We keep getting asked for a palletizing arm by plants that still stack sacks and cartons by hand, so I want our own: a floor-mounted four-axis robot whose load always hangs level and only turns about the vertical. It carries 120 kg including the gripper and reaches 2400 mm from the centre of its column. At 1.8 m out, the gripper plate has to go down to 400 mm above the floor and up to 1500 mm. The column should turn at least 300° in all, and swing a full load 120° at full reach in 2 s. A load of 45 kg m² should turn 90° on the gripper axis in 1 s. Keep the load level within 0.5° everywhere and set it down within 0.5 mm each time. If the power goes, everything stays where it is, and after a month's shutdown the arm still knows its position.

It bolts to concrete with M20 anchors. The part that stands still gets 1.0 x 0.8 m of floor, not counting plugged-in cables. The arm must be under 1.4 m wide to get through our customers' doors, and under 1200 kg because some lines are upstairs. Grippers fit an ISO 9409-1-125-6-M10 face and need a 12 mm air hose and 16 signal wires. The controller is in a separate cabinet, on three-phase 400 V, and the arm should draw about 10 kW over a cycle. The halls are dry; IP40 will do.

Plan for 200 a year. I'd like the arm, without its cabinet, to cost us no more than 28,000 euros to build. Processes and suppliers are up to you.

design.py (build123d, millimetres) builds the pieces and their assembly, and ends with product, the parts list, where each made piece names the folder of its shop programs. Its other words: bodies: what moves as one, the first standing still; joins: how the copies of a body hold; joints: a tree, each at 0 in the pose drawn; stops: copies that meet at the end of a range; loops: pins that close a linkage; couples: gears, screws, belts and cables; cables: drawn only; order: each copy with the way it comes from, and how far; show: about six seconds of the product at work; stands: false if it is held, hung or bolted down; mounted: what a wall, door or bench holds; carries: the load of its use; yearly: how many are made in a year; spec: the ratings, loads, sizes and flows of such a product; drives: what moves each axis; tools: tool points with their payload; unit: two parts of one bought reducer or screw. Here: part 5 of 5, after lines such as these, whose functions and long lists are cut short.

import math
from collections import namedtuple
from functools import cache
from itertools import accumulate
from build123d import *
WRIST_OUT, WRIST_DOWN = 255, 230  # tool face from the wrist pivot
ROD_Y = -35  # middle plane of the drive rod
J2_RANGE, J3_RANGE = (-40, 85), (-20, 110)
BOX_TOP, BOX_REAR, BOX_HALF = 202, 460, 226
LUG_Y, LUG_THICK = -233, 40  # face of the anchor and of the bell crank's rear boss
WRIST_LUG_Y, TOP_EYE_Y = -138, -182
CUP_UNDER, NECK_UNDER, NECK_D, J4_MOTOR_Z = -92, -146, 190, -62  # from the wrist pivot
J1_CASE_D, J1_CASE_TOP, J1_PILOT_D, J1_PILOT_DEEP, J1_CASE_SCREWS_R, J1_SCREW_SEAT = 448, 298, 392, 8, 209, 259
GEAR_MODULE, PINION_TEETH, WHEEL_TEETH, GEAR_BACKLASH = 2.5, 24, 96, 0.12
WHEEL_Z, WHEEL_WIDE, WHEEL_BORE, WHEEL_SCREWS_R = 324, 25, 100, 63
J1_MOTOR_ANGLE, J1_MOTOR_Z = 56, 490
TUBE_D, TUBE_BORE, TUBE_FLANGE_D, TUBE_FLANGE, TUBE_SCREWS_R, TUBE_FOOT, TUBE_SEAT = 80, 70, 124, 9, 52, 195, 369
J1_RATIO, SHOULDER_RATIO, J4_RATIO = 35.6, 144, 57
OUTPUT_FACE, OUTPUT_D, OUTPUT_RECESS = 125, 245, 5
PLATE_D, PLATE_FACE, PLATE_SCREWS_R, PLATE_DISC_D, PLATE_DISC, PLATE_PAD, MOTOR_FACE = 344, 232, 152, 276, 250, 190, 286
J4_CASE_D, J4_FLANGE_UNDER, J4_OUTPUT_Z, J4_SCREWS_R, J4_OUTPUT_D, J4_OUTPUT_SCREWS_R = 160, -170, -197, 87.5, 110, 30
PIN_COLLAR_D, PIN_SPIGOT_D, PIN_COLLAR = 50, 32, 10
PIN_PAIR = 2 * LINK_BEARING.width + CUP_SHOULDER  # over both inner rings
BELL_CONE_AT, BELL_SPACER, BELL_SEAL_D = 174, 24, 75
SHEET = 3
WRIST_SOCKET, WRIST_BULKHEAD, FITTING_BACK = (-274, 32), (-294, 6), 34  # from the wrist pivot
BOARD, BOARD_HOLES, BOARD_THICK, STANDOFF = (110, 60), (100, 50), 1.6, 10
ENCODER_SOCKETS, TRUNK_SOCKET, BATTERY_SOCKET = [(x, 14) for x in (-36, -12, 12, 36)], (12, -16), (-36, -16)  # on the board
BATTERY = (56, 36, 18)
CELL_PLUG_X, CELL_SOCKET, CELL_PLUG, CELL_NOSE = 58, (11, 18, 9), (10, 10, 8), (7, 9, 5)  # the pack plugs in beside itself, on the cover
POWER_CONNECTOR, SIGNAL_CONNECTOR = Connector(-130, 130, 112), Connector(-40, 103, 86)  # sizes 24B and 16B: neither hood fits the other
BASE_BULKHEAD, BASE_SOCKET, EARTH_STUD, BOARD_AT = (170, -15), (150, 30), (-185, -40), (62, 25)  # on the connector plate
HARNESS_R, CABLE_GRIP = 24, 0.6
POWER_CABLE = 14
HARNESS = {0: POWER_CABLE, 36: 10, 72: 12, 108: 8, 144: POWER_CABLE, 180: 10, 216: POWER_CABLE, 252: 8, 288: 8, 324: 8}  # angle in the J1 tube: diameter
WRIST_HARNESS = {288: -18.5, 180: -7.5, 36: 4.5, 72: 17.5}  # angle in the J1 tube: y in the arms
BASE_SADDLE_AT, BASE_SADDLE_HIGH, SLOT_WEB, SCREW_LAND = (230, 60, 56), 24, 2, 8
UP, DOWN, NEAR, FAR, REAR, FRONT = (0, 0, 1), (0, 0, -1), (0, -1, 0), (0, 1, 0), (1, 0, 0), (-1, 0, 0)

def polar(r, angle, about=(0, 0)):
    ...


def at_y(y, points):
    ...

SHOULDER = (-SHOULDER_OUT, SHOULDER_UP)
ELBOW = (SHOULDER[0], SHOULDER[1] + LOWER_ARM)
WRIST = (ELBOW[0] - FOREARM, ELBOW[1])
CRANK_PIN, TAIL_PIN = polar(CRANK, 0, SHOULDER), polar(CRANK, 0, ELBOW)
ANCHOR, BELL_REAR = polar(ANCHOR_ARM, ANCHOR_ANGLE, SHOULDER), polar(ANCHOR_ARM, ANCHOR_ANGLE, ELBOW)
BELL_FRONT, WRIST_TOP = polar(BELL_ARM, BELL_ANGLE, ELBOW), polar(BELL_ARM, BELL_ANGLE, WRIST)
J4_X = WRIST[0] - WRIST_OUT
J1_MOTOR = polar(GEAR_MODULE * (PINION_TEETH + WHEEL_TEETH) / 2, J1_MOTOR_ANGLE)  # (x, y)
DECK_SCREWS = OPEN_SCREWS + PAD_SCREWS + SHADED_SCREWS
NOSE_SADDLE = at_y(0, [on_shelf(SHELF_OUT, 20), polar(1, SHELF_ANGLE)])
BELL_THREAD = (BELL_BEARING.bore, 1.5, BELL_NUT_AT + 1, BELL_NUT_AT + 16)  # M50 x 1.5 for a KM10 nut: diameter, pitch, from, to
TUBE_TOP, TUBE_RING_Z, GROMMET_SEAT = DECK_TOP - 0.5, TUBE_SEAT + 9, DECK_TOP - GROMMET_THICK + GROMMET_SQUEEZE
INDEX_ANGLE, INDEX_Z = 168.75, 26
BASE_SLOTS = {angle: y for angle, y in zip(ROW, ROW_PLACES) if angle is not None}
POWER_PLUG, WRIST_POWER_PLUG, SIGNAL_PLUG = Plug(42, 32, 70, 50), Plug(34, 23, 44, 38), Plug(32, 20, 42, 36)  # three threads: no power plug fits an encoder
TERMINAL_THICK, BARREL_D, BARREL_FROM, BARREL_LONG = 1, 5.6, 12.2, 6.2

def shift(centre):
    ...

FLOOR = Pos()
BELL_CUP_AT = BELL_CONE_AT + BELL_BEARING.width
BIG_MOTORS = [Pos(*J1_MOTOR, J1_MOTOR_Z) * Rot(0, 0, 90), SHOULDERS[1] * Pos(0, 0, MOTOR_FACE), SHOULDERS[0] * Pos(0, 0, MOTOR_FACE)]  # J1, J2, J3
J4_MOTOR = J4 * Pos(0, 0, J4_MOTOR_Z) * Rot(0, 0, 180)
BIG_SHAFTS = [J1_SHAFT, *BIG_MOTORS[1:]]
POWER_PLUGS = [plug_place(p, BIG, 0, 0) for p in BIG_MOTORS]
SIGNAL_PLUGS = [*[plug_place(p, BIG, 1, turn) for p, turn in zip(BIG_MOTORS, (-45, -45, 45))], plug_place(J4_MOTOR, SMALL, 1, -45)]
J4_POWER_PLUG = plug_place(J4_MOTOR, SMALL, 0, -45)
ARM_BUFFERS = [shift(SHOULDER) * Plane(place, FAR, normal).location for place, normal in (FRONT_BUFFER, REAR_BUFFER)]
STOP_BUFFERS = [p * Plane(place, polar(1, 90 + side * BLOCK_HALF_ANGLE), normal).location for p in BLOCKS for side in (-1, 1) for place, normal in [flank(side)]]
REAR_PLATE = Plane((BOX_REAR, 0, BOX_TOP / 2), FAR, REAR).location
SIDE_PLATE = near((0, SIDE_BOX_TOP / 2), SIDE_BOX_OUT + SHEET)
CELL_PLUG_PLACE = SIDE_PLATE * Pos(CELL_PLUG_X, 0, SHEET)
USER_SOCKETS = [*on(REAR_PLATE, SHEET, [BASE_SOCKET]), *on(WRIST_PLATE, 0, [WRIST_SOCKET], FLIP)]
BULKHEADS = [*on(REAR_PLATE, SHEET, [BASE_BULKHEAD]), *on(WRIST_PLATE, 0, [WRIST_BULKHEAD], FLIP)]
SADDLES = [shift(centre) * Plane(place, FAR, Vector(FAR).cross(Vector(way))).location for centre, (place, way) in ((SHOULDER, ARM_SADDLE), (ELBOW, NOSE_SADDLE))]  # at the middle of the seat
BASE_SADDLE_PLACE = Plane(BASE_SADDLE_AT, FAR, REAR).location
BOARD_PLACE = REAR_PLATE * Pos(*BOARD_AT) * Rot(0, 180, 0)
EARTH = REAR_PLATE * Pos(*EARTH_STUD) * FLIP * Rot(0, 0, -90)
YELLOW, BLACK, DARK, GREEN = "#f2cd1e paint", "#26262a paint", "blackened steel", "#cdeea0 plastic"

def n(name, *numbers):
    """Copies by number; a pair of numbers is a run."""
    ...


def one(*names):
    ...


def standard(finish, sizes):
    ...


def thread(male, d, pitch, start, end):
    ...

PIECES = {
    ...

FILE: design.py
    **standard(DARK, {
        "J1 dowel": "ISO2338 12x24", "J1 case screw": "ISO4762 M12x45", "Wheel screw": "ISO4762 M8x40", "Tube screw": "ISO10642 M6x20", "Pinion screw": "ISO4762 M10x50", "Stop screw": "ISO4762 M16x50",
        "Servo screw": "ISO4762 M12x45", "Input gear screw": "ISO4762 M10x40", "Crank screw": "ISO4762 M12x120", "Crank buffer screw": "ISO7380 M6x12", "Arm buffer screw": "ISO4762 M6x20",
        "Cap screw": "ISO10642 M8x25", "Bush screw": "ISO10642 M10x30", "Elbow screw": "ISO4762 M10x30", "Clamp screw": "ISO4762 M6x12", "Flange screw": "ISO4762 M10x30", "Index screw": "ISO10642 M6x20",
        "Wrist servo screw": "ISO4762 M8x25", "J4 gear screw": "ISO4762 M6x25", "Panel screw": "ISO4762 M6x12", "Connector screw": "ISO4762 M4x12", "Board screw": "ISO4762 M3x6",
        "J4 dowel": "ISO2338 10x20", "Bracket screw": "ISO4762 M6x12", "Saddle screw": "ISO4762 M5x25", "Floor cover screw": "ISO7380 M6x12",
        "Deck dowel": "ISO2338 16x32", "Case dowel": "ISO2338 10x20", "Carrier dowel": "ISO2338 12x24",
        "Peg screw": "ISO10642 M10x30", "Wrist shaft screw": "ISO10642 M10x30", "Clamp bracket screw": "ISO4762 M6x16", "Base saddle screw": "ISO4762 M5x30",
        "Shoulder shaft screw": "ISO4762 M8x20", "Shoulder cover screw": "ISO10642 M5x16", "Hub bracket screw": "ISO4762 M6x12",
    }),
}
PIECES["Near elbow shaft"]["threads"] = [thread(True, *BELL_THREAD[:2], (0, 0, BELL_THREAD[2]), (0, 0, BELL_THREAD[3]))]


def servo_case(k):
    return [*n("Servo stator", k), *n("Servo brake", k), *n("Servo encoder", k)]


def link_pin(k):
    """What is fast to the lug at link pivot k."""
    return [*n("Link pin", k), *n("Pin washer", k), *PIN_SCREWS[k - 1], *n("Link bearing inner ring", 2 * k - 1, 2 * k), *n("Cone spacer", k), *n("Cap screw", k), *(n("Link cap", k) + n("O-ring", k) if k < 4 else one("Clamp washer"))]


def rod_pin(k):
    return [*n("Rod pin", k), *n("Rod bush", k), *n("Bush screw", k), *n("Rod pin screw", (4 * k - 3, 4 * k)), *n("Link bearing inner ring", 2 * k + 7, 2 * k + 8), *n("Cone spacer", k + 4)]


def eye(k):
    """What sits in the eye at pivot k."""
    return [*n("Link bearing outer ring", 2 * k - 1, 2 * k), *n("Link seal", *EYE_SEALS[k - 1])]


def cover(k):
    return [COVER_NAMES[k - 1], *n("O-ring", k + 3), *n("Cover screw", (4 * k - 3, 4 * k))]


def stop_block(k):
    return [*n("Stop block", k), *BLOCK_BUFFERS[k - 1], *[copy for name in ("Stop block dowel", "Stop block screw", "Crank buffer screw") for copy in n(name, 2 * k - 1, 2 * k)]]


def saddle(k):
    return [*n("Cable saddle", k), *n("Saddle screw", 2 * k - 1, 2 * k)]


SERVO_SCREWS = [n("J1 servo screw", (1, 4)), n("Servo screw", (1, 4)), n("Servo screw", (5, 8))]
PIN_SCREWS = [n("Pin screw", 1), n("Long pin screw"), n("Pin screw", 2), n("Pin screw", 3)]
COVER_NAMES = [*one("Pivot cover"), *n("Wrist cover", 1, 2)]
BLOCK_BUFFERS = [n("Crank buffer", 1, 2), n("J2 buffer", 1, 2)]
EYE_SEALS = [(1,), (2,), (3,), (4,), (5, 6), (7, 8)]
WRIST_SERVO_CASE = one("Wrist servo stator", "Wrist servo brake", "Wrist servo encoder")
BODIES = {
    "base": one("Base"),
    "turret": [
        *one("Turret", "J1 reducer carrier", "J1 carrier O-ring", "Cable tube", "Harness bracket", "Stop peg", "Peg screw"), *n("Centre gear bearing", 1, 2), *n("O-ring", 7), *n("Tube screw", (1, 3)), *n("Deck screw", (1, len(DECK_SCREWS))), *n("Deck washer", (1, len(DECK_SCREWS))),
        *servo_case(1), *servo_case(2), *servo_case(3), *n("Servo O-ring", (1, 3)), *sum(SERVO_SCREWS, []), *n("Power plug", (1, 3)), *n("Signal plug", (1, 3)), *n("Shoulder reducer case", 1, 2),
        *n("Shoulder main bearing", (1, 4)), *n("Motor plate", 1, 2), *n("Plate O-ring", 1, 2), *n("Plate screw", (1, 32)), *n("Fill plug", (1, 4)), *link_pin(1),
        *one("Grommet", "Deck dowel", "Pinion bearing outer ring"), *n("Bracket screw", (1, 3)), *n("Case dowel", 1, 2), *n("Grease plug", 8),
    ],
    "J1 centre gear": [*one("J1 centre gear", "J1 wheel"), *n("Wheel screw", (1, 6))],
    "J1 rotor": one("Servo rotor", "Servo key", "J1 pinion", "Pinion screw", "Pinion bearing inner ring", "Pinion circlip"),
    "J2 rotor": [*n("Servo rotor", 2), *n("Servo key", 2), *n("Shoulder input gear", 1), *n("Input gear screw", 1)],
    "J3 rotor": [*n("Servo rotor", 3), *n("Servo key", 3), *n("Shoulder input gear", 2), *n("Input gear screw", 2)],
    "lower arm": [
        *one("Lower arm", "J2 reducer carrier", "Carrier dowel", "Near elbow shaft", "Far elbow shaft", "Tab washer", "Slotted nut"), *n("Arm screw", (1, 24)), *n("Arm buffer", 1, 2),
        *n("Arm buffer screw", (1, 4)), *n("Elbow screw", (1, 12)), *n("Elbow bearing inner ring", 1, 2), *n("Pivot bearing inner ring", 1, 2), *n("Grease plug", 2, 3),
        *n("Carrier O-ring", 1), *n("Elbow shim", (1, 4)), *saddle(1), *stop_block(2), *one("Shoulder bearing outer ring", "Shoulder cover", "Shoulder seal"), *n("Shoulder cover screw", (1, 4)),
        *one("Hub cap", "Hub bracket"), *n("Hub bracket screw", 1, 2),
    ],
    "crank": [
        *one("Crank", "J3 reducer carrier"), *n("Carrier dowel", 2), *n("Crank screw", (1, 24)), *n("Carrier O-ring", 2), *stop_block(1), *rod_pin(1),
        *one("Shoulder shaft", "Shoulder bearing inner ring", "Shoulder circlip"), *n("O-ring", 8), *n("Shoulder shaft screw", (1, 8)),
    ],
    "forearm": [
        *one("Forearm", "Wrist shaft", "Wrist sleeve", "Nose clamp"), *n("Shaft washer", 1, 2), *n("Wrist shaft screw", 1, 2), *n("Clamp screw", 1, 2),
        *n("Elbow bearing outer ring", 1, 2), *n("Elbow seal", 1, 2), *n("Pivot bearing inner ring", (3, 6)), *rod_pin(2), *saddle(2),
    ],
    "drive rod": [*one("Drive rod"), *eye(5), *eye(6)],
    "levelling link": [*one("Levelling link"), *eye(1), *eye(2), *n("Grease plug", 4, 5)],
    "bell crank": [*one("Bell crank", "Bell crank seal", "Bearing spacer", "End cap"), *n("Pivot bearing outer ring", 1, 2), *cover(1), *link_pin(2), *eye(4)],
    "top link": [*one("Top link"), *eye(3), *link_pin(4)],
    "wrist": [
        *one("Wrist housing", "J4 reducer case", "J4 case O-ring", "Zero pointer", "Pointer screw", "Wrist servo O-ring", "Socket plate"), *WRIST_SERVO_CASE, *n("J4 main bearing", 1, 2), *n("J4 case screw", (1, 15)),
        *n("Wrist servo screw", (1, 4)), *n("Signal plug", 4), *one("Wrist power plug"), *n("Pivot bearing outer ring", (3, 6)), *n("Wrist seal", 1, 2), *cover(2), *cover(3), *link_pin(3), *n("Grease plug", 6, 7),
        *n("Panel screw", 11, 12), *n("User socket", 2), *n("Air bulkhead", 2), *n("Panel nut", 2, 4), *n("Wrist shim", 1, 2),
    ],
    "J4 rotor": one("Wrist servo rotor", "Wrist servo key", "J4 input gear", "J4 gear screw"),
    "flange": [*one("Tool flange", "J4 reducer carrier", "J4 dowel", "Index block", "Index screw"), *n("Flange screw", (1, 8))],
}

EYE_OWNERS = one("Levelling link", "Levelling link", "Top link", "Bell crank", "Drive rod", "Drive rod")
JOINS = [
    *[[pin, lug, "press"] for pin, lug in zip(n("Link pin", (1, 4)), one("Turret", "Bell crank", "Wrist housing", "Top link"))],
    *[[copy, owner, "press"] for k, owner in enumerate(EYE_OWNERS, 1) for copy in eye(k)],
    *[[copy, "Forearm-1", "press"] for copy in (*n("Elbow bearing outer ring", 1, 2), *n("Elbow seal", 1, 2))],
    *[[copy, "Wrist housing-1", "press"] for copy in n("Wrist seal", 1, 2)],
    *[[copy, shaft, "press"] for copy, shaft in zip(n("Elbow bearing inner ring", 1, 2), one("Near elbow shaft", "Far elbow shaft"))],
    *[[copy, pin, "press"] for k, pin in enumerate(n("Link pin", (1, 4)) + n("Rod pin", 1, 2), 1) for copy in n("Link bearing inner ring", 2 * k - 1, 2 * k)],
    *[[copy, shaft, "press"] for copy, shaft in zip(n("Pivot bearing inner ring", (1, 4)), one("Near elbow shaft", "Near elbow shaft", "Wrist shaft", "Wrist shaft"))],
    *[[copy, "Bell crank-1", "press"] for copy in one("Bell crank seal", "End cap")],
    ["Tube seal-1", "Base-1", "press"], ["J1 dowel-1", "J1 reducer case-1", "press"], ["J4 dowel-1", "J4 reducer carrier-1", "press"], ["Deck dowel-1", "J1 reducer carrier-1", "press"],
    *[[dowel, owner, "press"] for dowel, owner in zip(n("Case dowel", 1, 2) + n("Carrier dowel", 1, 2) + n("Stop block dowel", (1, 4)), n("Shoulder reducer case", 1, 2) + one("J2 reducer carrier", "J3 reducer carrier", "Crank", "Crank", "Lower arm", "Lower arm"))],
    ["Pinion bearing inner ring-1", "J1 pinion-1", "press"], ["Pinion circlip-1", "J1 pinion-1", "snap"],
    ["Shoulder bearing inner ring-1", "Shoulder shaft-1", "press"], ["Shoulder circlip-1", "Shoulder shaft-1", "snap"], ["Shoulder shaft-1", "Crank-1", "press"], ["Shoulder seal-1", "Shoulder cover-1", "press"],
    ["Shoulder bearing outer ring-1", "Lower arm-1", "press"], ["Hub cap-1", "Lower arm-1", "press"], ["Battery plug-1", "Battery socket-1", "snap"],
]


def hinge(name, on_body, moves, centre, axis=NEAR, y=0, **more):
    return {"name": name, "type": "hinge", "on": on_body, "moves": moves, "at": [centre[0], y, centre[1]], "axis": list(axis), **more}


def loop(first, second, centre, y):
    return {"between": [first, second], "at": [centre[0], y, centre[1]], "axis": list(NEAR)}


PAIR_Y = PIN_COLLAR + PIN_PAIR / 2
ELBOW_RANGE = (-57, 65)  # J3 less J2, from buffer to buffer
# J2 leans forward and J3 lowers the forearm as they rise. The controller keeps 28 to 146 degrees between the arms, and the arm buffers meet just beyond.
JOINTS = [
    hinge("J1", "base", "turret", (0, J1_CASE_TOP), UP, range=[-165, 165]),
    hinge("J2", "turret", "lower arm", SHOULDER, y=OUTPUT_FACE, range=list(J2_RANGE), after={"J3": 27}),
    hinge("J3", "turret", "crank", SHOULDER, y=-OUTPUT_FACE, range=list(J3_RANGE), after={"J2": 48}),
    hinge("elbow", "lower arm", "forearm", ELBOW, range=list(ELBOW_RANGE)),
    hinge("wrist pivot", "forearm", "wrist", WRIST),
    hinge("J4", "wrist", "flange", (J4_X, WRIST[1] + J4_OUTPUT_Z), UP, range=[-360, 360]),
    hinge("rod pivot", "crank", "drive rod", CRANK_PIN, y=ROD_Y),
    hinge("anchor pivot", "turret", "levelling link", ANCHOR, y=LUG_Y - PAIR_Y),
    hinge("bell pivot", "lower arm", "bell crank", ELBOW, y=-BELL_CUP_AT - BELL_SPACER / 2),
    hinge("top pivot", "bell crank", "top link", BELL_FRONT, y=TOP_EYE_Y - PAIR_Y),
    hinge("J1 centre gear", "turret", "J1 centre gear", (0, WHEEL_Z), UP),
    hinge("J1 rotor", "turret", "J1 rotor", (J1_MOTOR[0], J1_MOTOR_Z), UP, J1_MOTOR[1]),
    hinge("J2 rotor", "turret", "J2 rotor", SHOULDER, y=MOTOR_FACE),
    hinge("J3 rotor", "turret", "J3 rotor", SHOULDER, y=-MOTOR_FACE),
    hinge("J4 rotor", "wrist", "J4 rotor", (J4_X, WRIST[1] + J4_MOTOR_Z), UP),
]


# ---------------------------------------------------------------- order of assembly
def put(copies, way, travel=150, **more):
    return {"put": copies, "from": [round(v, 4) for v in way], "travel": travel, **more}


def first(copies):
    return {"put": copies}


def sprung_in(copies):
    # O-rings are stretched over their shafts, and circlips opened with pliers
    return {"put": copies, "in_place": "opened"}


def group(name, steps, way, travel):
    return [{"group": name, "steps": steps}, put([f"@{name}"], way, travel)]


def way_of(place, sign=1):
    return tuple(sign * Plane(place).z_dir)


def bearing(prefix, k):
    return [*n(f"{prefix} bearing outer ring", k), *n(f"{prefix} bearing inner ring", k)]


def back_bearing(k):
    """The bearing and seal at the back of an eye, which go in on the bench."""
    return [put(bearing("Link", 2 * k - 1), FAR, 70), put(n("Link seal", EYE_SEALS[k - 1][0]), FAR, 40)]


def front_bearing(k):
    """At a link pivot these follow on the pin, once a sleeve has drawn the first inner ring home through the open eye."""
    return [put(n("Cone spacer", k), NEAR, 70), put(bearing("Link", 2 * k), NEAR, 70)]


def fill_rod_eye(k):
    return [*back_bearing(k), *front_bearing(k), put(n("Link seal", EYE_SEALS[k - 1][1]), NEAR, 40)]


def fit_stop_block(k, way):
    pair = (2 * k - 1, 2 * k)
    buffers = [step for j, buffer in zip(pair, BLOCK_BUFFERS[k - 1]) for step in (put([buffer], way, 60), put(n("Crank buffer screw", j), way_of(STOP_BUFFERS[j - 1]), 70))]
    return [put(n("Stop block dowel", *pair), way, 50), put(n("Stop block", k), way, 50), put(n("Stop block screw", *pair), way, 70), *buffers]


def set_pin(k):
    return [put(n("Link pin", k), NEAR, 120), put(n("Pin washer", k), FAR, 500), put(PIN_SCREWS[k - 1], FAR, 540)]


def close_pivot(k):
    return [*front_bearing(k), *group(f"cap {k}", [first(n("Link cap", k)), sprung_in(n("O-ring", k))], NEAR, 40), put(n("Cap screw", k), NEAR, 50)]


def fit_cover(k, way):
    return [*group(f"cover {k}", [first([COVER_NAMES[k - 1]]), sprung_in(n("O-ring", k + 3))], way, 60), put(n("Cover screw", (4 * k - 3, 4 * k)), way, 40)]


def motor_group(name, place, shaft, unit, key, o_ring, gear, screw):
    back, out = way_of(place, -1), way_of(place)
    return group(name, [first(unit), put(key, tuple(Plane(shaft).x_dir), 30), put(o_ring, back, 120), put(gear, back, 120), put(screw, back, 140)], out, 220)


def fit_servo(k, gear, screw):
    place = BIG_MOTORS[k - 1]
    return [
        *motor_group(f"motor {k}", place, BIG_SHAFTS[k - 1], [*servo_case(k), *n("Servo rotor", k)], n("Servo key", k), n("Servo O-ring", k), gear, screw),
        put(SERVO_SCREWS[k - 1], way_of(place), 380), put(n("Power plug", k), way_of(POWER_PLUGS[k - 1]), 30), put(n("Signal plug", k), way_of(SIGNAL_PLUGS[k - 1]), 30),
    ]


def fit_shoulder(k, way, carrier, screws):
    unit, back = [*n("Shoulder reducer case", k), carrier, *n("Shoulder main bearing", 2 * k - 1, 2 * k)], tuple(-v for v in way)
    return [
        *group(f"J{k + 1} reducer", [first(unit), put(n("Case dowel", k), back, 90), put([*n("Carrier O-ring", k), *n("Carrier dowel", k)], back, 30)], way, 200), screws, put(n("Plate O-ring", k), way, 60), put(n("Motor plate", k), way, 80),
        put(n("Plate screw", (16 * k - 15, 16 * k)), way, 100), put(n("Fill plug", 2 * k - 1, 2 * k), way, 60), *fit_servo(k + 1, n("Shoulder input gear", k), n("Input gear screw", k)),
    ]


def fit_saddle(k, way):
    return [put(saddle(k)[:1], way, 160), put(saddle(k)[1:], way, 160)]


def pin_rod(k):
    """The bush goes first and backs the inner rings while the pin is drawn in."""
    return [put(n("Rod bush", k), FAR, 80), put(n("Rod pin", k), NEAR, 200), put(n("Bush screw", k), FAR, 60), put(n("Rod pin screw", (4 * k - 3, 4 * k)), NEAR, 40)]


def panel_fittings(k, out):
    back = tuple(-v for v in out)
    return [put([*n("User socket", k), *n("Air bulkhead", k)], out, 40), put(n("Panel nut", k, k + 2), back, 30)]


ORDER = [
    {"group": "base", "steps": [first(one("Base")), put(one("Floor cover"), DOWN, 30), put(n("Floor cover screw", (1, 6)), DOWN, 30)]}, first(["@base"]),
    put(one("Tube seal"), UP, 60), put(n("Grease plug", 1), FRONT, 30),
    *group("J1 reducer", [first([*one("J1 reducer case", "J1 reducer carrier", "J1 centre gear"), *n("J1 main bearing", 1, 2), *n("Centre gear bearing", 1, 2)]), put(one("J1 dowel"), DOWN, 40), sprung_in(one("J1 case O-ring", "J1 carrier O-ring")), put(one("J1 wheel"), UP, 60), put(n("Wheel screw", (1, 6)), UP, 60), put(one("Deck dowel"), UP, 40)], UP, 100),
    put(n("J1 case screw", (1, 15)), UP, 120), put(one("J1 stop"), UP, 120), put(one("Stop screw"), UP, 100),
    *group("turret", [
        first(one("Turret")), put(one("Stop peg"), DOWN, 160), put(one("Peg screw"), UP, 600), *group("tube", [first(one("Cable tube")), sprung_in(n("O-ring", 7))], DOWN, 150),
        put(n("Tube screw", (1, 3)), DOWN, 200), put(one("Grommet"), UP, 620),
        {"put": one("Harness bracket"), "path": [[0, 0, 5], [0, -80, 0], [350, 0, 0]]}, put(n("Bracket screw", (1, 3)), UP, 620), put(n("Grease plug", 8), UP, 620),
    ], UP, 250),
    put(n("Deck washer", (1, len(DECK_SCREWS))), UP, 600), put(n("Deck screw", (1, len(DECK_SCREWS))), UP, 680), *set_pin(1),
    *group("lower arm", [
        first(one("Lower arm")), *fit_stop_block(2, FAR), put(n("Grease plug", 2, 3), FRONT, 30), *fit_saddle(1, FRONT),
        {"put": one("Hub bracket"), "path": [[0, -20, 0], [0, 0, -200]]}, put(n("Hub bracket screw", 1, 2), NEAR, 200), put(one("Hub cap"), NEAR, 60),
        put(one("Shoulder bearing outer ring"), NEAR, 60), *group("shoulder cover", [first(one("Shoulder cover")), put(one("Shoulder seal"), NEAR, 30)], NEAR, 40), put(n("Shoulder cover screw", (1, 4)), NEAR, 40),
        *[step for k, p in enumerate(ARM_BUFFERS, 1) for step in (put(n("Arm buffer", k), way_of(p), 60), put(n("Arm buffer screw", 2 * k - 1, 2 * k), way_of(p), 60))],
    ], (-0.28, 0, 0.96), 500),
    *fit_shoulder(1, FAR, "J2 reducer carrier-1", put(n("Arm screw", (1, 24)), NEAR, 420)),
    *group("crank", [first(one("Crank")), *fit_stop_block(1, NEAR)], (0.96, 0, 0.28), 600),
    *group("shoulder shaft", [first(one("Shoulder shaft")), put(one("Shoulder bearing inner ring"), FAR, 50), sprung_in([*one("Shoulder circlip"), *n("O-ring", 8)])], NEAR, 250), put(n("Shoulder shaft screw", (1, 8)), NEAR, 200),
    *fit_shoulder(2, NEAR, "J3 reducer carrier-1", put(n("Crank screw", (1, 24)), NEAR, 160)),
    *group("forearm", [
        first(one("Forearm")), *[step for k, way in ((1, NEAR), (2, FAR)) for step in (put(n("Elbow bearing outer ring", k), way, 70), put(n("Elbow seal", k), way, 40))],
        *fit_saddle(2, NOSE_SADDLE[1]), put(one("Nose clamp"), UP, 40), put(n("Clamp screw", 1, 2), UP, 40),
    ], UP, 250),
    *group("near stub", [first(one("Near elbow shaft")), put(n("Elbow bearing inner ring", 1), FAR, 40)], NEAR, 130), put(n("Elbow shim", 1), UP, 90), put(n("Elbow shim", 2), DOWN, 90), put(n("Elbow screw", (1, 6)), NEAR, 140),
    *group("far stub", [first(one("Far elbow shaft")), put(n("Elbow bearing inner ring", 2), NEAR, 40)], FAR, 130), put(n("Elbow shim", 3), UP, 90), put(n("Elbow shim", 4), DOWN, 90), put(n("Elbow screw", (7, 12)), FAR, 60),
    *group("drive rod", [first(one("Drive rod")), *fill_rod_eye(5), *fill_rod_eye(6)], REAR, 250), *pin_rod(1), *pin_rod(2),
    {"group": "pinion", "steps": [first(one("J1 pinion")), put(bearing("Pinion", 1), UP, 120), sprung_in(one("Pinion circlip"))]}, *fit_servo(1, ["@pinion"], one("Pinion screw")),
    *group("wrist", [
        first(one("Wrist housing")), *set_pin(3), put(n("Grease plug", 6), NEAR, 30), put(n("Grease plug", 7), FAR, 30),
        *group("J4 reducer", [first([*one("J4 reducer case", "J4 reducer carrier"), *n("J4 main bearing", 1, 2)]), sprung_in(one("J4 case O-ring"))], DOWN, 80),
        put(n("J4 case screw", (1, 15)), DOWN, 80), put(one("Zero pointer"), DOWN, 50), put(one("Pointer screw"), DOWN, 80),
        put(one("J4 dowel"), DOWN, 30), put(one("Tool flange"), DOWN, 40), put(n("Flange screw", (1, 8)), DOWN, 70), put(one("Index block"), (*polar(1, INDEX_ANGLE), 0), 30), put(one("Index screw"), (*polar(1, INDEX_ANGLE), 0), 40),
        *motor_group("motor 4", J4_MOTOR, J4_MOTOR, [*WRIST_SERVO_CASE, "Wrist servo rotor-1"], one("Wrist servo key"), one("Wrist servo O-ring"), one("J4 input gear"), one("J4 gear screw")),
        put(n("Wrist servo screw", (1, 4)), UP, 360), put([*one("Wrist power plug"), *n("Signal plug", 4)], FAR, 60),
        *group("socket plate", [first(one("Socket plate")), *panel_fittings(2, FAR)], FAR, 80), put(n("Panel screw", 11, 12), FAR, 30),
    ], FRONT, 250),
    put(one("Wrist shaft"), NEAR, 300), put(one("Wrist sleeve"), FAR, 100),
    *[step for k, way in ((1, NEAR), (2, FAR)) for step in (put(n("Wrist seal", k), way, 100), put(bearing("Pivot", 2 * k + 1), way, 80), put(bearing("Pivot", 2 * k + 2), way, 60))],
    *[step for k, way in ((1, NEAR), (2, FAR)) for step in (put(n("Shaft washer", k), way, 50), put(n("Wrist shaft screw", k), way, 70), put(n("Wrist shim", k), way, 50), *fit_cover(k + 1, way))],
    *group("top link", [first(one("Top link")), *back_bearing(3), *set_pin(4)], NEAR, 120), *close_pivot(3),
    *group("bell crank", [first(one("Bell crank")), put(one("Bell crank seal"), FAR, 40), put(bearing("Pivot", 1), NEAR, 120), put(one("Bearing spacer"), NEAR, 100), *back_bearing(4), *set_pin(2)], NEAR, 150),
    put(bearing("Pivot", 2), NEAR, 80), put(one("Tab washer"), NEAR, 50), put(one("Slotted nut"), NEAR, 50), *fit_cover(1, NEAR),
    *front_bearing(4), put(one("Clamp washer"), NEAR, 40), put(n("Cap screw", 4), NEAR, 60), put(one("End cap"), NEAR, 30),
    *group("levelling link", [first(one("Levelling link")), *back_bearing(1), *back_bearing(2), put(n("Grease plug", 4, 5), FRONT, 30)], NEAR, 100), *close_pivot(1), *close_pivot(2),
    *group("connector plate", [
        first(one("Connector plate")), put(one("Harness connector", "Signal connector"), REAR, 50), put(n("Connector screw", (1, 8)), REAR, 60), put(n("Connector nut", (1, 8)), FRONT, 40), *panel_fittings(1, REAR),
        put(one("Earth screw"), REAR, 30), put(one("Earth terminal"), FRONT, 30), put(one("Earth nut"), FRONT, 30),
        put(n("Standoff", (1, 4)), FRONT, 30), put(one("Encoder board"), FRONT, 30), put(n("Board screw", (1, 4)), FRONT, 40),
        put(one("Clamp bracket"), FRONT, 40), put(n("Clamp bracket screw", (1, 3)), REAR, 30), put(n("Clamp bracket nut", (1, 3)), FRONT, 30),
        put(one("Base saddle"), UP, 40), put(n("Base saddle screw", (1, 3)), UP, 50),
    ], REAR, 280),
    put(n("Panel screw", (1, 6)), REAR, 30),
    *group("battery cover", [first(one("Battery cover")), put(one("Battery", "Battery socket"), NEAR, 30), put(n("Board screw", (5, 8)), NEAR, 40), put(one("Battery plug"), UP, 20)], FAR, 60),
    put(n("Panel screw", (7, 10)), FAR, 30),
]


# ---------------------------------------------------------------- cables
BEND = 4.2  # radius in cable diameters
# The harness is held by the base's saddle and by the grommet on the turret, and lies free for 540 mm between them: through the pedestal, round a slack bend and up the tube.
# J1's 165 degrees twist it by 305 degrees a metre; the cables are torsion-rated for 360. The drawing shows all of that twist in the tube
TUBE_WAY = (TUBE_FOOT - 10, GROMMET_SEAT - 5)
# angle in the tube: x of the corner before the saddle, a corner in the slack, and the height of the one under the tube
BASE_WAYS = {
    216: (260, (70, -62, 60), 96), 180: (289, (54, -44, 48), 84), 0: (310, (128, 12, 27), 27), 144: (329, (54, 62, 41), 49), 252: (320, (88, -54, 154), 62),
    288: (268, (92, -20, 151), 31), 324: (322, (118, 22, 150), 50), 108: (332, (122, 98, 146), 102), 36: (290, (92, 134, 114), 82), 72: (262, (114, 174, 154), 120),
}


def cable(d, *corners, finish="black rubber"):
    """A cable through corners (body, x, y, z), rounded off."""
    points = [Vector(corner[1:]) for corner in corners]
    ways = [(b - a).normalized() for a, b in zip(points, points[1:])]
    through = [(corners[0][0], points[0], ways[0])]
    for (body, *_), point, before, after in zip(corners[1:], points[1:], ways, ways[1:]):
        back = BEND * d * math.tan(math.radians(before.get_angle(after)) / 2)
        through += [(body, point - before * back, before), (body, point + after * back, after)] if back > 2 else [(body, point, (before + after).normalized())]
    through.append((corners[-1][0], points[-1], ways[-1]))
    return {"d": d, "finish": finish, "through": [[body, [round(v, 1) for v in point], [round(v, 3) for v in way]] for body, point, way in through]}


def on_place(body, place, *points):
    return [(body, *(place * Pos(point)).position) for point in points]


def into_plug(body, place, plug, straight):
    return on_place(body, place, (plug.outlet + straight, 0, plug.reach), (plug.outlet, 0, plug.reach))


def from_connector(c, dy, z, straight=40):
    return [("base", BOX_REAR + SHEET - x, c.y + dy, z) for x in (22, 22 + straight)]


def from_fitting(place):
    return on_place("base", REAR_PLATE, *[(*place, SHEET - FITTING_BACK - back) for back in (0, 35)])


def from_board(socket, straight=60):
    return on_place("base", BOARD_PLACE * Pos(0, 0, STANDOFF + BOARD_THICK), (*socket, 0), (*socket, straight))


def up_the_tube(angle, high):
    """Through the base's saddle, the slack and the tube."""
    (x, y), (before, slack, low) = polar(HARNESS_R, angle), BASE_WAYS[angle]
    held = on_place("base", BASE_SADDLE_PLACE, *[(BASE_SLOTS[angle], (HARNESS[angle] - CABLE_GRIP) / 2, along) for along in (before - BASE_SADDLE_AT[0], -35)])
    return [*held, ("base", *slack), ("base", x, y, low), ("base", x, y, TUBE_WAY[0]), ("turret", x, y, TUBE_WAY[1]), ("turret", x, y, high)]


def to_shoulder(side, x, *loop):
    """Through the slot in a cheek."""
    return [("turret", px, side * y, z) for px, y, z in ((x + 10, 110, 452), (x, 275, 398), *loop)]


def to_wrist(angle, high, *last):
    """Up the tube, across the axes of J2 and the elbow, through a saddle in each arm, and round the wrist shaft's tube. last: corners from the wrist pivot."""
    y, lift = WRIST_HARNESS[angle], (HARNESS[angle] - CABLE_GRIP) / 2
    slant = lambda centre, way, r: at_y(y, [polar(r, way, centre)])[0]
    return [
        *up_the_tube(angle, high), ("turret", *slant(SHOULDER, -52, 250)), ("turret", *slant(SHOULDER, -52, 130)), ("lower arm", *slant(SHOULDER, 0, 0)), ("lower arm", *slant(SHOULDER, 128, 120)),
        *on_place("lower arm", SADDLES[0], (y, lift, -90), (y, lift, 45)), ("lower arm", *slant(ELBOW, -102, 130)), ("forearm", *slant(ELBOW, 0, 0)), ("forearm", *slant(ELBOW, 78, 90)),
        ("forearm", ELBOW[0] - 510, y, ELBOW[1] + 62), *on_place("forearm", SADDLES[1], (y, lift, 90), (y, lift, -58)), *on_place("wrist", shift(WRIST), (-85, y, -25), *last),
    ]


def battery_leads(pole, finish):
    """From the pack to its plug; and from the socket to the board, with a loop that lets the cover come off."""
    (x, y), side, level = BATTERY_SOCKET, 1.5 * pole, CELL_SOCKET[2] / 2
    on_pack = on_place("base", SIDE_PLATE, (side, 14, SHEET + BATTERY[2]), (side, 14, 46 - side))
    to_plug = on_place("base", CELL_PLUG_PLACE, (-side, 34, 43 - side), (-side, 34, level), (-side, CELL_PLUG[1], level))
    from_socket = on_place("base", CELL_PLUG_PLACE, (-side, -CELL_SOCKET[1], level), (-side, -36, level), (-side, -36 + side, 50))
    slack = [("base", px, py, pz + side) for px, py, pz in ((-70, 280, 60), (-70, 190, 71), (40, 180, 80), (130, 130, 130), (340, 125, 150), (385, 122, 112))]
    return [cable(1.6, *on_pack, *to_plug, finish=finish), cable(1.6, *from_socket, *slack, *from_board((x, y + side), 45)[::-1], finish=finish)]


def into_fitting(place, straight):
    return on_place("wrist", place, (straight, 0, 8 - FITTING_BACK), (8.5, 0, 8 - FITTING_BACK))


# Supply rails, all but the gripper's from the controller's cabinet through the two connectors on the base, which differ in size:
#   3 x 400 V from four servo drives: J1, J2 and J3 21 A rated, 51 A peak (1.7 N m/A, 305 V of back-EMF at top speed); J4 5 A rated, 15 A peak (power connector, 70 A contacts)
#   24 V 5 A for the brakes, one relay output each, 1.3 A (J4 0.9 A), on two cores of each motor cable
#   5 V 0.6 A for the four encoders (signal connector, through the encoder board's latching plugs); 3.6 V 0.4 mA from the battery keeps their turn count,
#   and a 0.47 F capacitor on the board does so for 15 minutes while the battery is changed at the plug on its cover
#   24 V 2 A on the 16 user cores, and 6 bar air, for the gripper
#   protective earth: one core of each motor cable, and a lead to the stud on the connector plate, whose masked seat and screws bond the base
#   screens: the motor cables' are clamped in the power connector's frame. Each encoder cable's ends on two pins of its socket, and the board's screen plane takes it
#   through plated holes and four brass standoffs to the plate, and by the trunk's screen to the signal connector's housing
# The cabinet holds the fuses. Its two-channel stop circuit drops the drives' contactors and the brake relays; the brakes close by spring.
CABLES = [
    # motor and brake, screened: 4 x 4 + 2 x 0.5 mm2 to J1, J2 and J3; 4 x 1.5 + 2 x 0.5 mm2 to J4
    cable(POWER_CABLE, *from_connector(POWER_CONNECTOR, 0, 98), *up_the_tube(0, 460), *on_place("turret", FLOOR, (180, 0, 452), (284, 104, 452), (276, J1_MOTOR[1], 565)), *into_plug("turret", POWER_PLUGS[0], POWER_PLUG, 30)),
    cable(POWER_CABLE, *from_connector(POWER_CONNECTOR, 0, 116), *up_the_tube(144, 480), *to_shoulder(1, -246), *into_plug("turret", POWER_PLUGS[1], POWER_PLUG, 66)),
    cable(POWER_CABLE, *from_connector(POWER_CONNECTOR, 0, 64), *up_the_tube(216, 480), *to_shoulder(-1, -246), *into_plug("turret", POWER_PLUGS[2], POWER_PLUG, 66)),
    cable(10, *from_connector(POWER_CONNECTOR, 0, 81), *to_wrist(180, 490, (-160, 58, 52)), *into_plug("wrist", J4_POWER_PLUG, WRIST_POWER_PLUG, 30)),
    cable(4, *from_connector(POWER_CONNECTOR, 0, 148, 30), ("base", 411, EARTH_STUD[0], 148), *on_place("base", EARTH, *[(BARREL_FROM + BARREL_LONG + x, 0, BARREL_D / 2) for x in (25, 0)]), finish="#8fbf2a plastic"),
    # encoders: three screened pairs each
    cable(8, *from_board(ENCODER_SOCKETS[1]), *up_the_tube(324, 474), *on_place("turret", FLOOR, (154, -14, 470), (210, 60, 470), (210, 60, 690)), *into_plug("turret", SIGNAL_PLUGS[0], SIGNAL_PLUG, 40)),
    cable(8, *from_board(ENCODER_SOCKETS[0]), *up_the_tube(108, 468), *to_shoulder(1, -222, (-212, 480, 560)), *into_plug("turret", SIGNAL_PLUGS[1], SIGNAL_PLUG, 30)),
    cable(8, *from_board(ENCODER_SOCKETS[3]), *up_the_tube(252, 468), *to_shoulder(-1, -222, (-212, 480, 560)), *into_plug("turret", SIGNAL_PLUGS[2], SIGNAL_PLUG, 30)),
    cable(8, *from_board(ENCODER_SOCKETS[2]), *to_wrist(288, 505, (-165, 42, 72)), *into_plug("wrist", SIGNAL_PLUGS[3], SIGNAL_PLUG, 28)),
    cable(10, *from_connector(SIGNAL_CONNECTOR, 0, 116, 44), *from_board(TRUNK_SOCKET, 51)[::-1]),
    *battery_leads(1, "red plastic"), *battery_leads(-1, "black plastic"),
    # for the gripper: 16 cores and air
    cable(10, *from_fitting(BASE_SOCKET), *to_wrist(36, 500), *into_fitting(USER_SOCKETS[1], 120)),
    cable(12, *from_fitting(BASE_BULKHEAD), *to_wrist(72, 486), *into_fitting(BULKHEADS[1], 156)),
]

product = {
    "name": "GD120-2400 four-axis palletizing robot",
    "yearly": 200,
    "pieces": PIECES,
    "bodies": BODIES,
    "joins": JOINS,
    "joints": JOINTS,
    "stops": [{"joint": "elbow", "at": at, "between": [buffer, "Forearm-1"]} for at, buffer in zip(ELBOW_RANGE, n("Arm buffer", 2, 1))],
    "loops": [loop("drive rod", "forearm", TAIL_PIN, ROD_Y), loop("levelling link", "bell crank", BELL_REAR, LUG_Y - PAIR_Y), loop("top link", "wrist", WRIST_TOP, WRIST_LUG_Y - PAIR_Y)],
    "couples": [
        {"follows": "J1 centre gear", "drive": "J1", "ratio": J1_RATIO, "between": one("J1 centre gear", "J1 reducer carrier"), "unit": True},
        {"follows": "J1 rotor", "drive": "J1 centre gear", "ratio": -WHEEL_TEETH / PINION_TEETH, "between": one("J1 pinion", "J1 wheel")},
        {"follows": "J2 rotor", "drive": "J2", "ratio": SHOULDER_RATIO, "between": one("Shoulder input gear", "J2 reducer carrier"), "unit": True},
        {"follows": "J3 rotor", "drive": "J3", "ratio": SHOULDER_RATIO, "between": ["Shoulder input gear-2", "J3 reducer carrier-1"], "unit": True},
        {"follows": "J4 rotor", "drive": "J4", "ratio": J4_RATIO, "between": one("J4 input gear", "J4 reducer carrier"), "unit": True},
    ],
    # J1 and J4: the reducer's rating, which its motor passes at 80% efficiency. J2 and J3: the motor's 35 N m at that efficiency, under the reducer's 4900 and 12250 N m.
    # Within the elbow's range, weight and payload ask 3300 N m of J2 and 1900 of J3.
    "drives": [
        {"joint": "J1", "by": ["Servo stator-1", "Servo rotor-1"], "rated": 3100, "peak": 7800, "speed": 125, "brake": True},
        {"joint": "J2", "by": ["Servo stator-2", "Servo rotor-2"], "rated": 4000, "peak": 10000, "speed": 110, "brake": True},
        {"joint": "J3", "by": ["Servo stator-3", "Servo rotor-3"], "rated": 4000, "peak": 10000, "speed": 120, "brake": True},
        {"joint": "J4", "by": one("Wrist servo stator", "Wrist servo rotor"), "rated": 410, "peak": 1000, "speed": 300, "brake": True},
    ],
    "tools": [{"on": "Tool flange-1", "at": [J4_X, 0, WRIST[1] - WRIST_DOWN], "payload_kg": 120}],
    "cables": CABLES,
    "order": ORDER,
    "show": [  # pick from a conveyor, lift, swing to the pallet, set down, return
        {"move": {"J1": -50, "J2": 28, "J3": 48, "J4": 50}, "seconds": 1.3},
        {"move": {"J2": -12, "J3": 8}, "seconds": 1},
        {"move": {"J1": 115, "J2": 15, "J3": 10, "J4": -205}, "seconds": 1.6},
        {"move": {"J2": 58, "J3": 58}, "seconds": 1},
        {"move": {"J2": 10, "J3": 12}, "seconds": 0.8},
        {"move": {"J1": 0, "J2": 0, "J3": 0, "J4": 0}, "seconds": 1.3},
    ],
    "stands": False,
    "mounted": one("Base"),
    "carries": [{"on": one("Tool flange"), "newtons": 1180}],
    "spec": {"grams": 1020000, "volts": 400, "watts": 10000, "ip": 40, "mates": [["Tool flange-1", "PCD 125"]]},  # watts: an estimate of the draw in a cycle
}
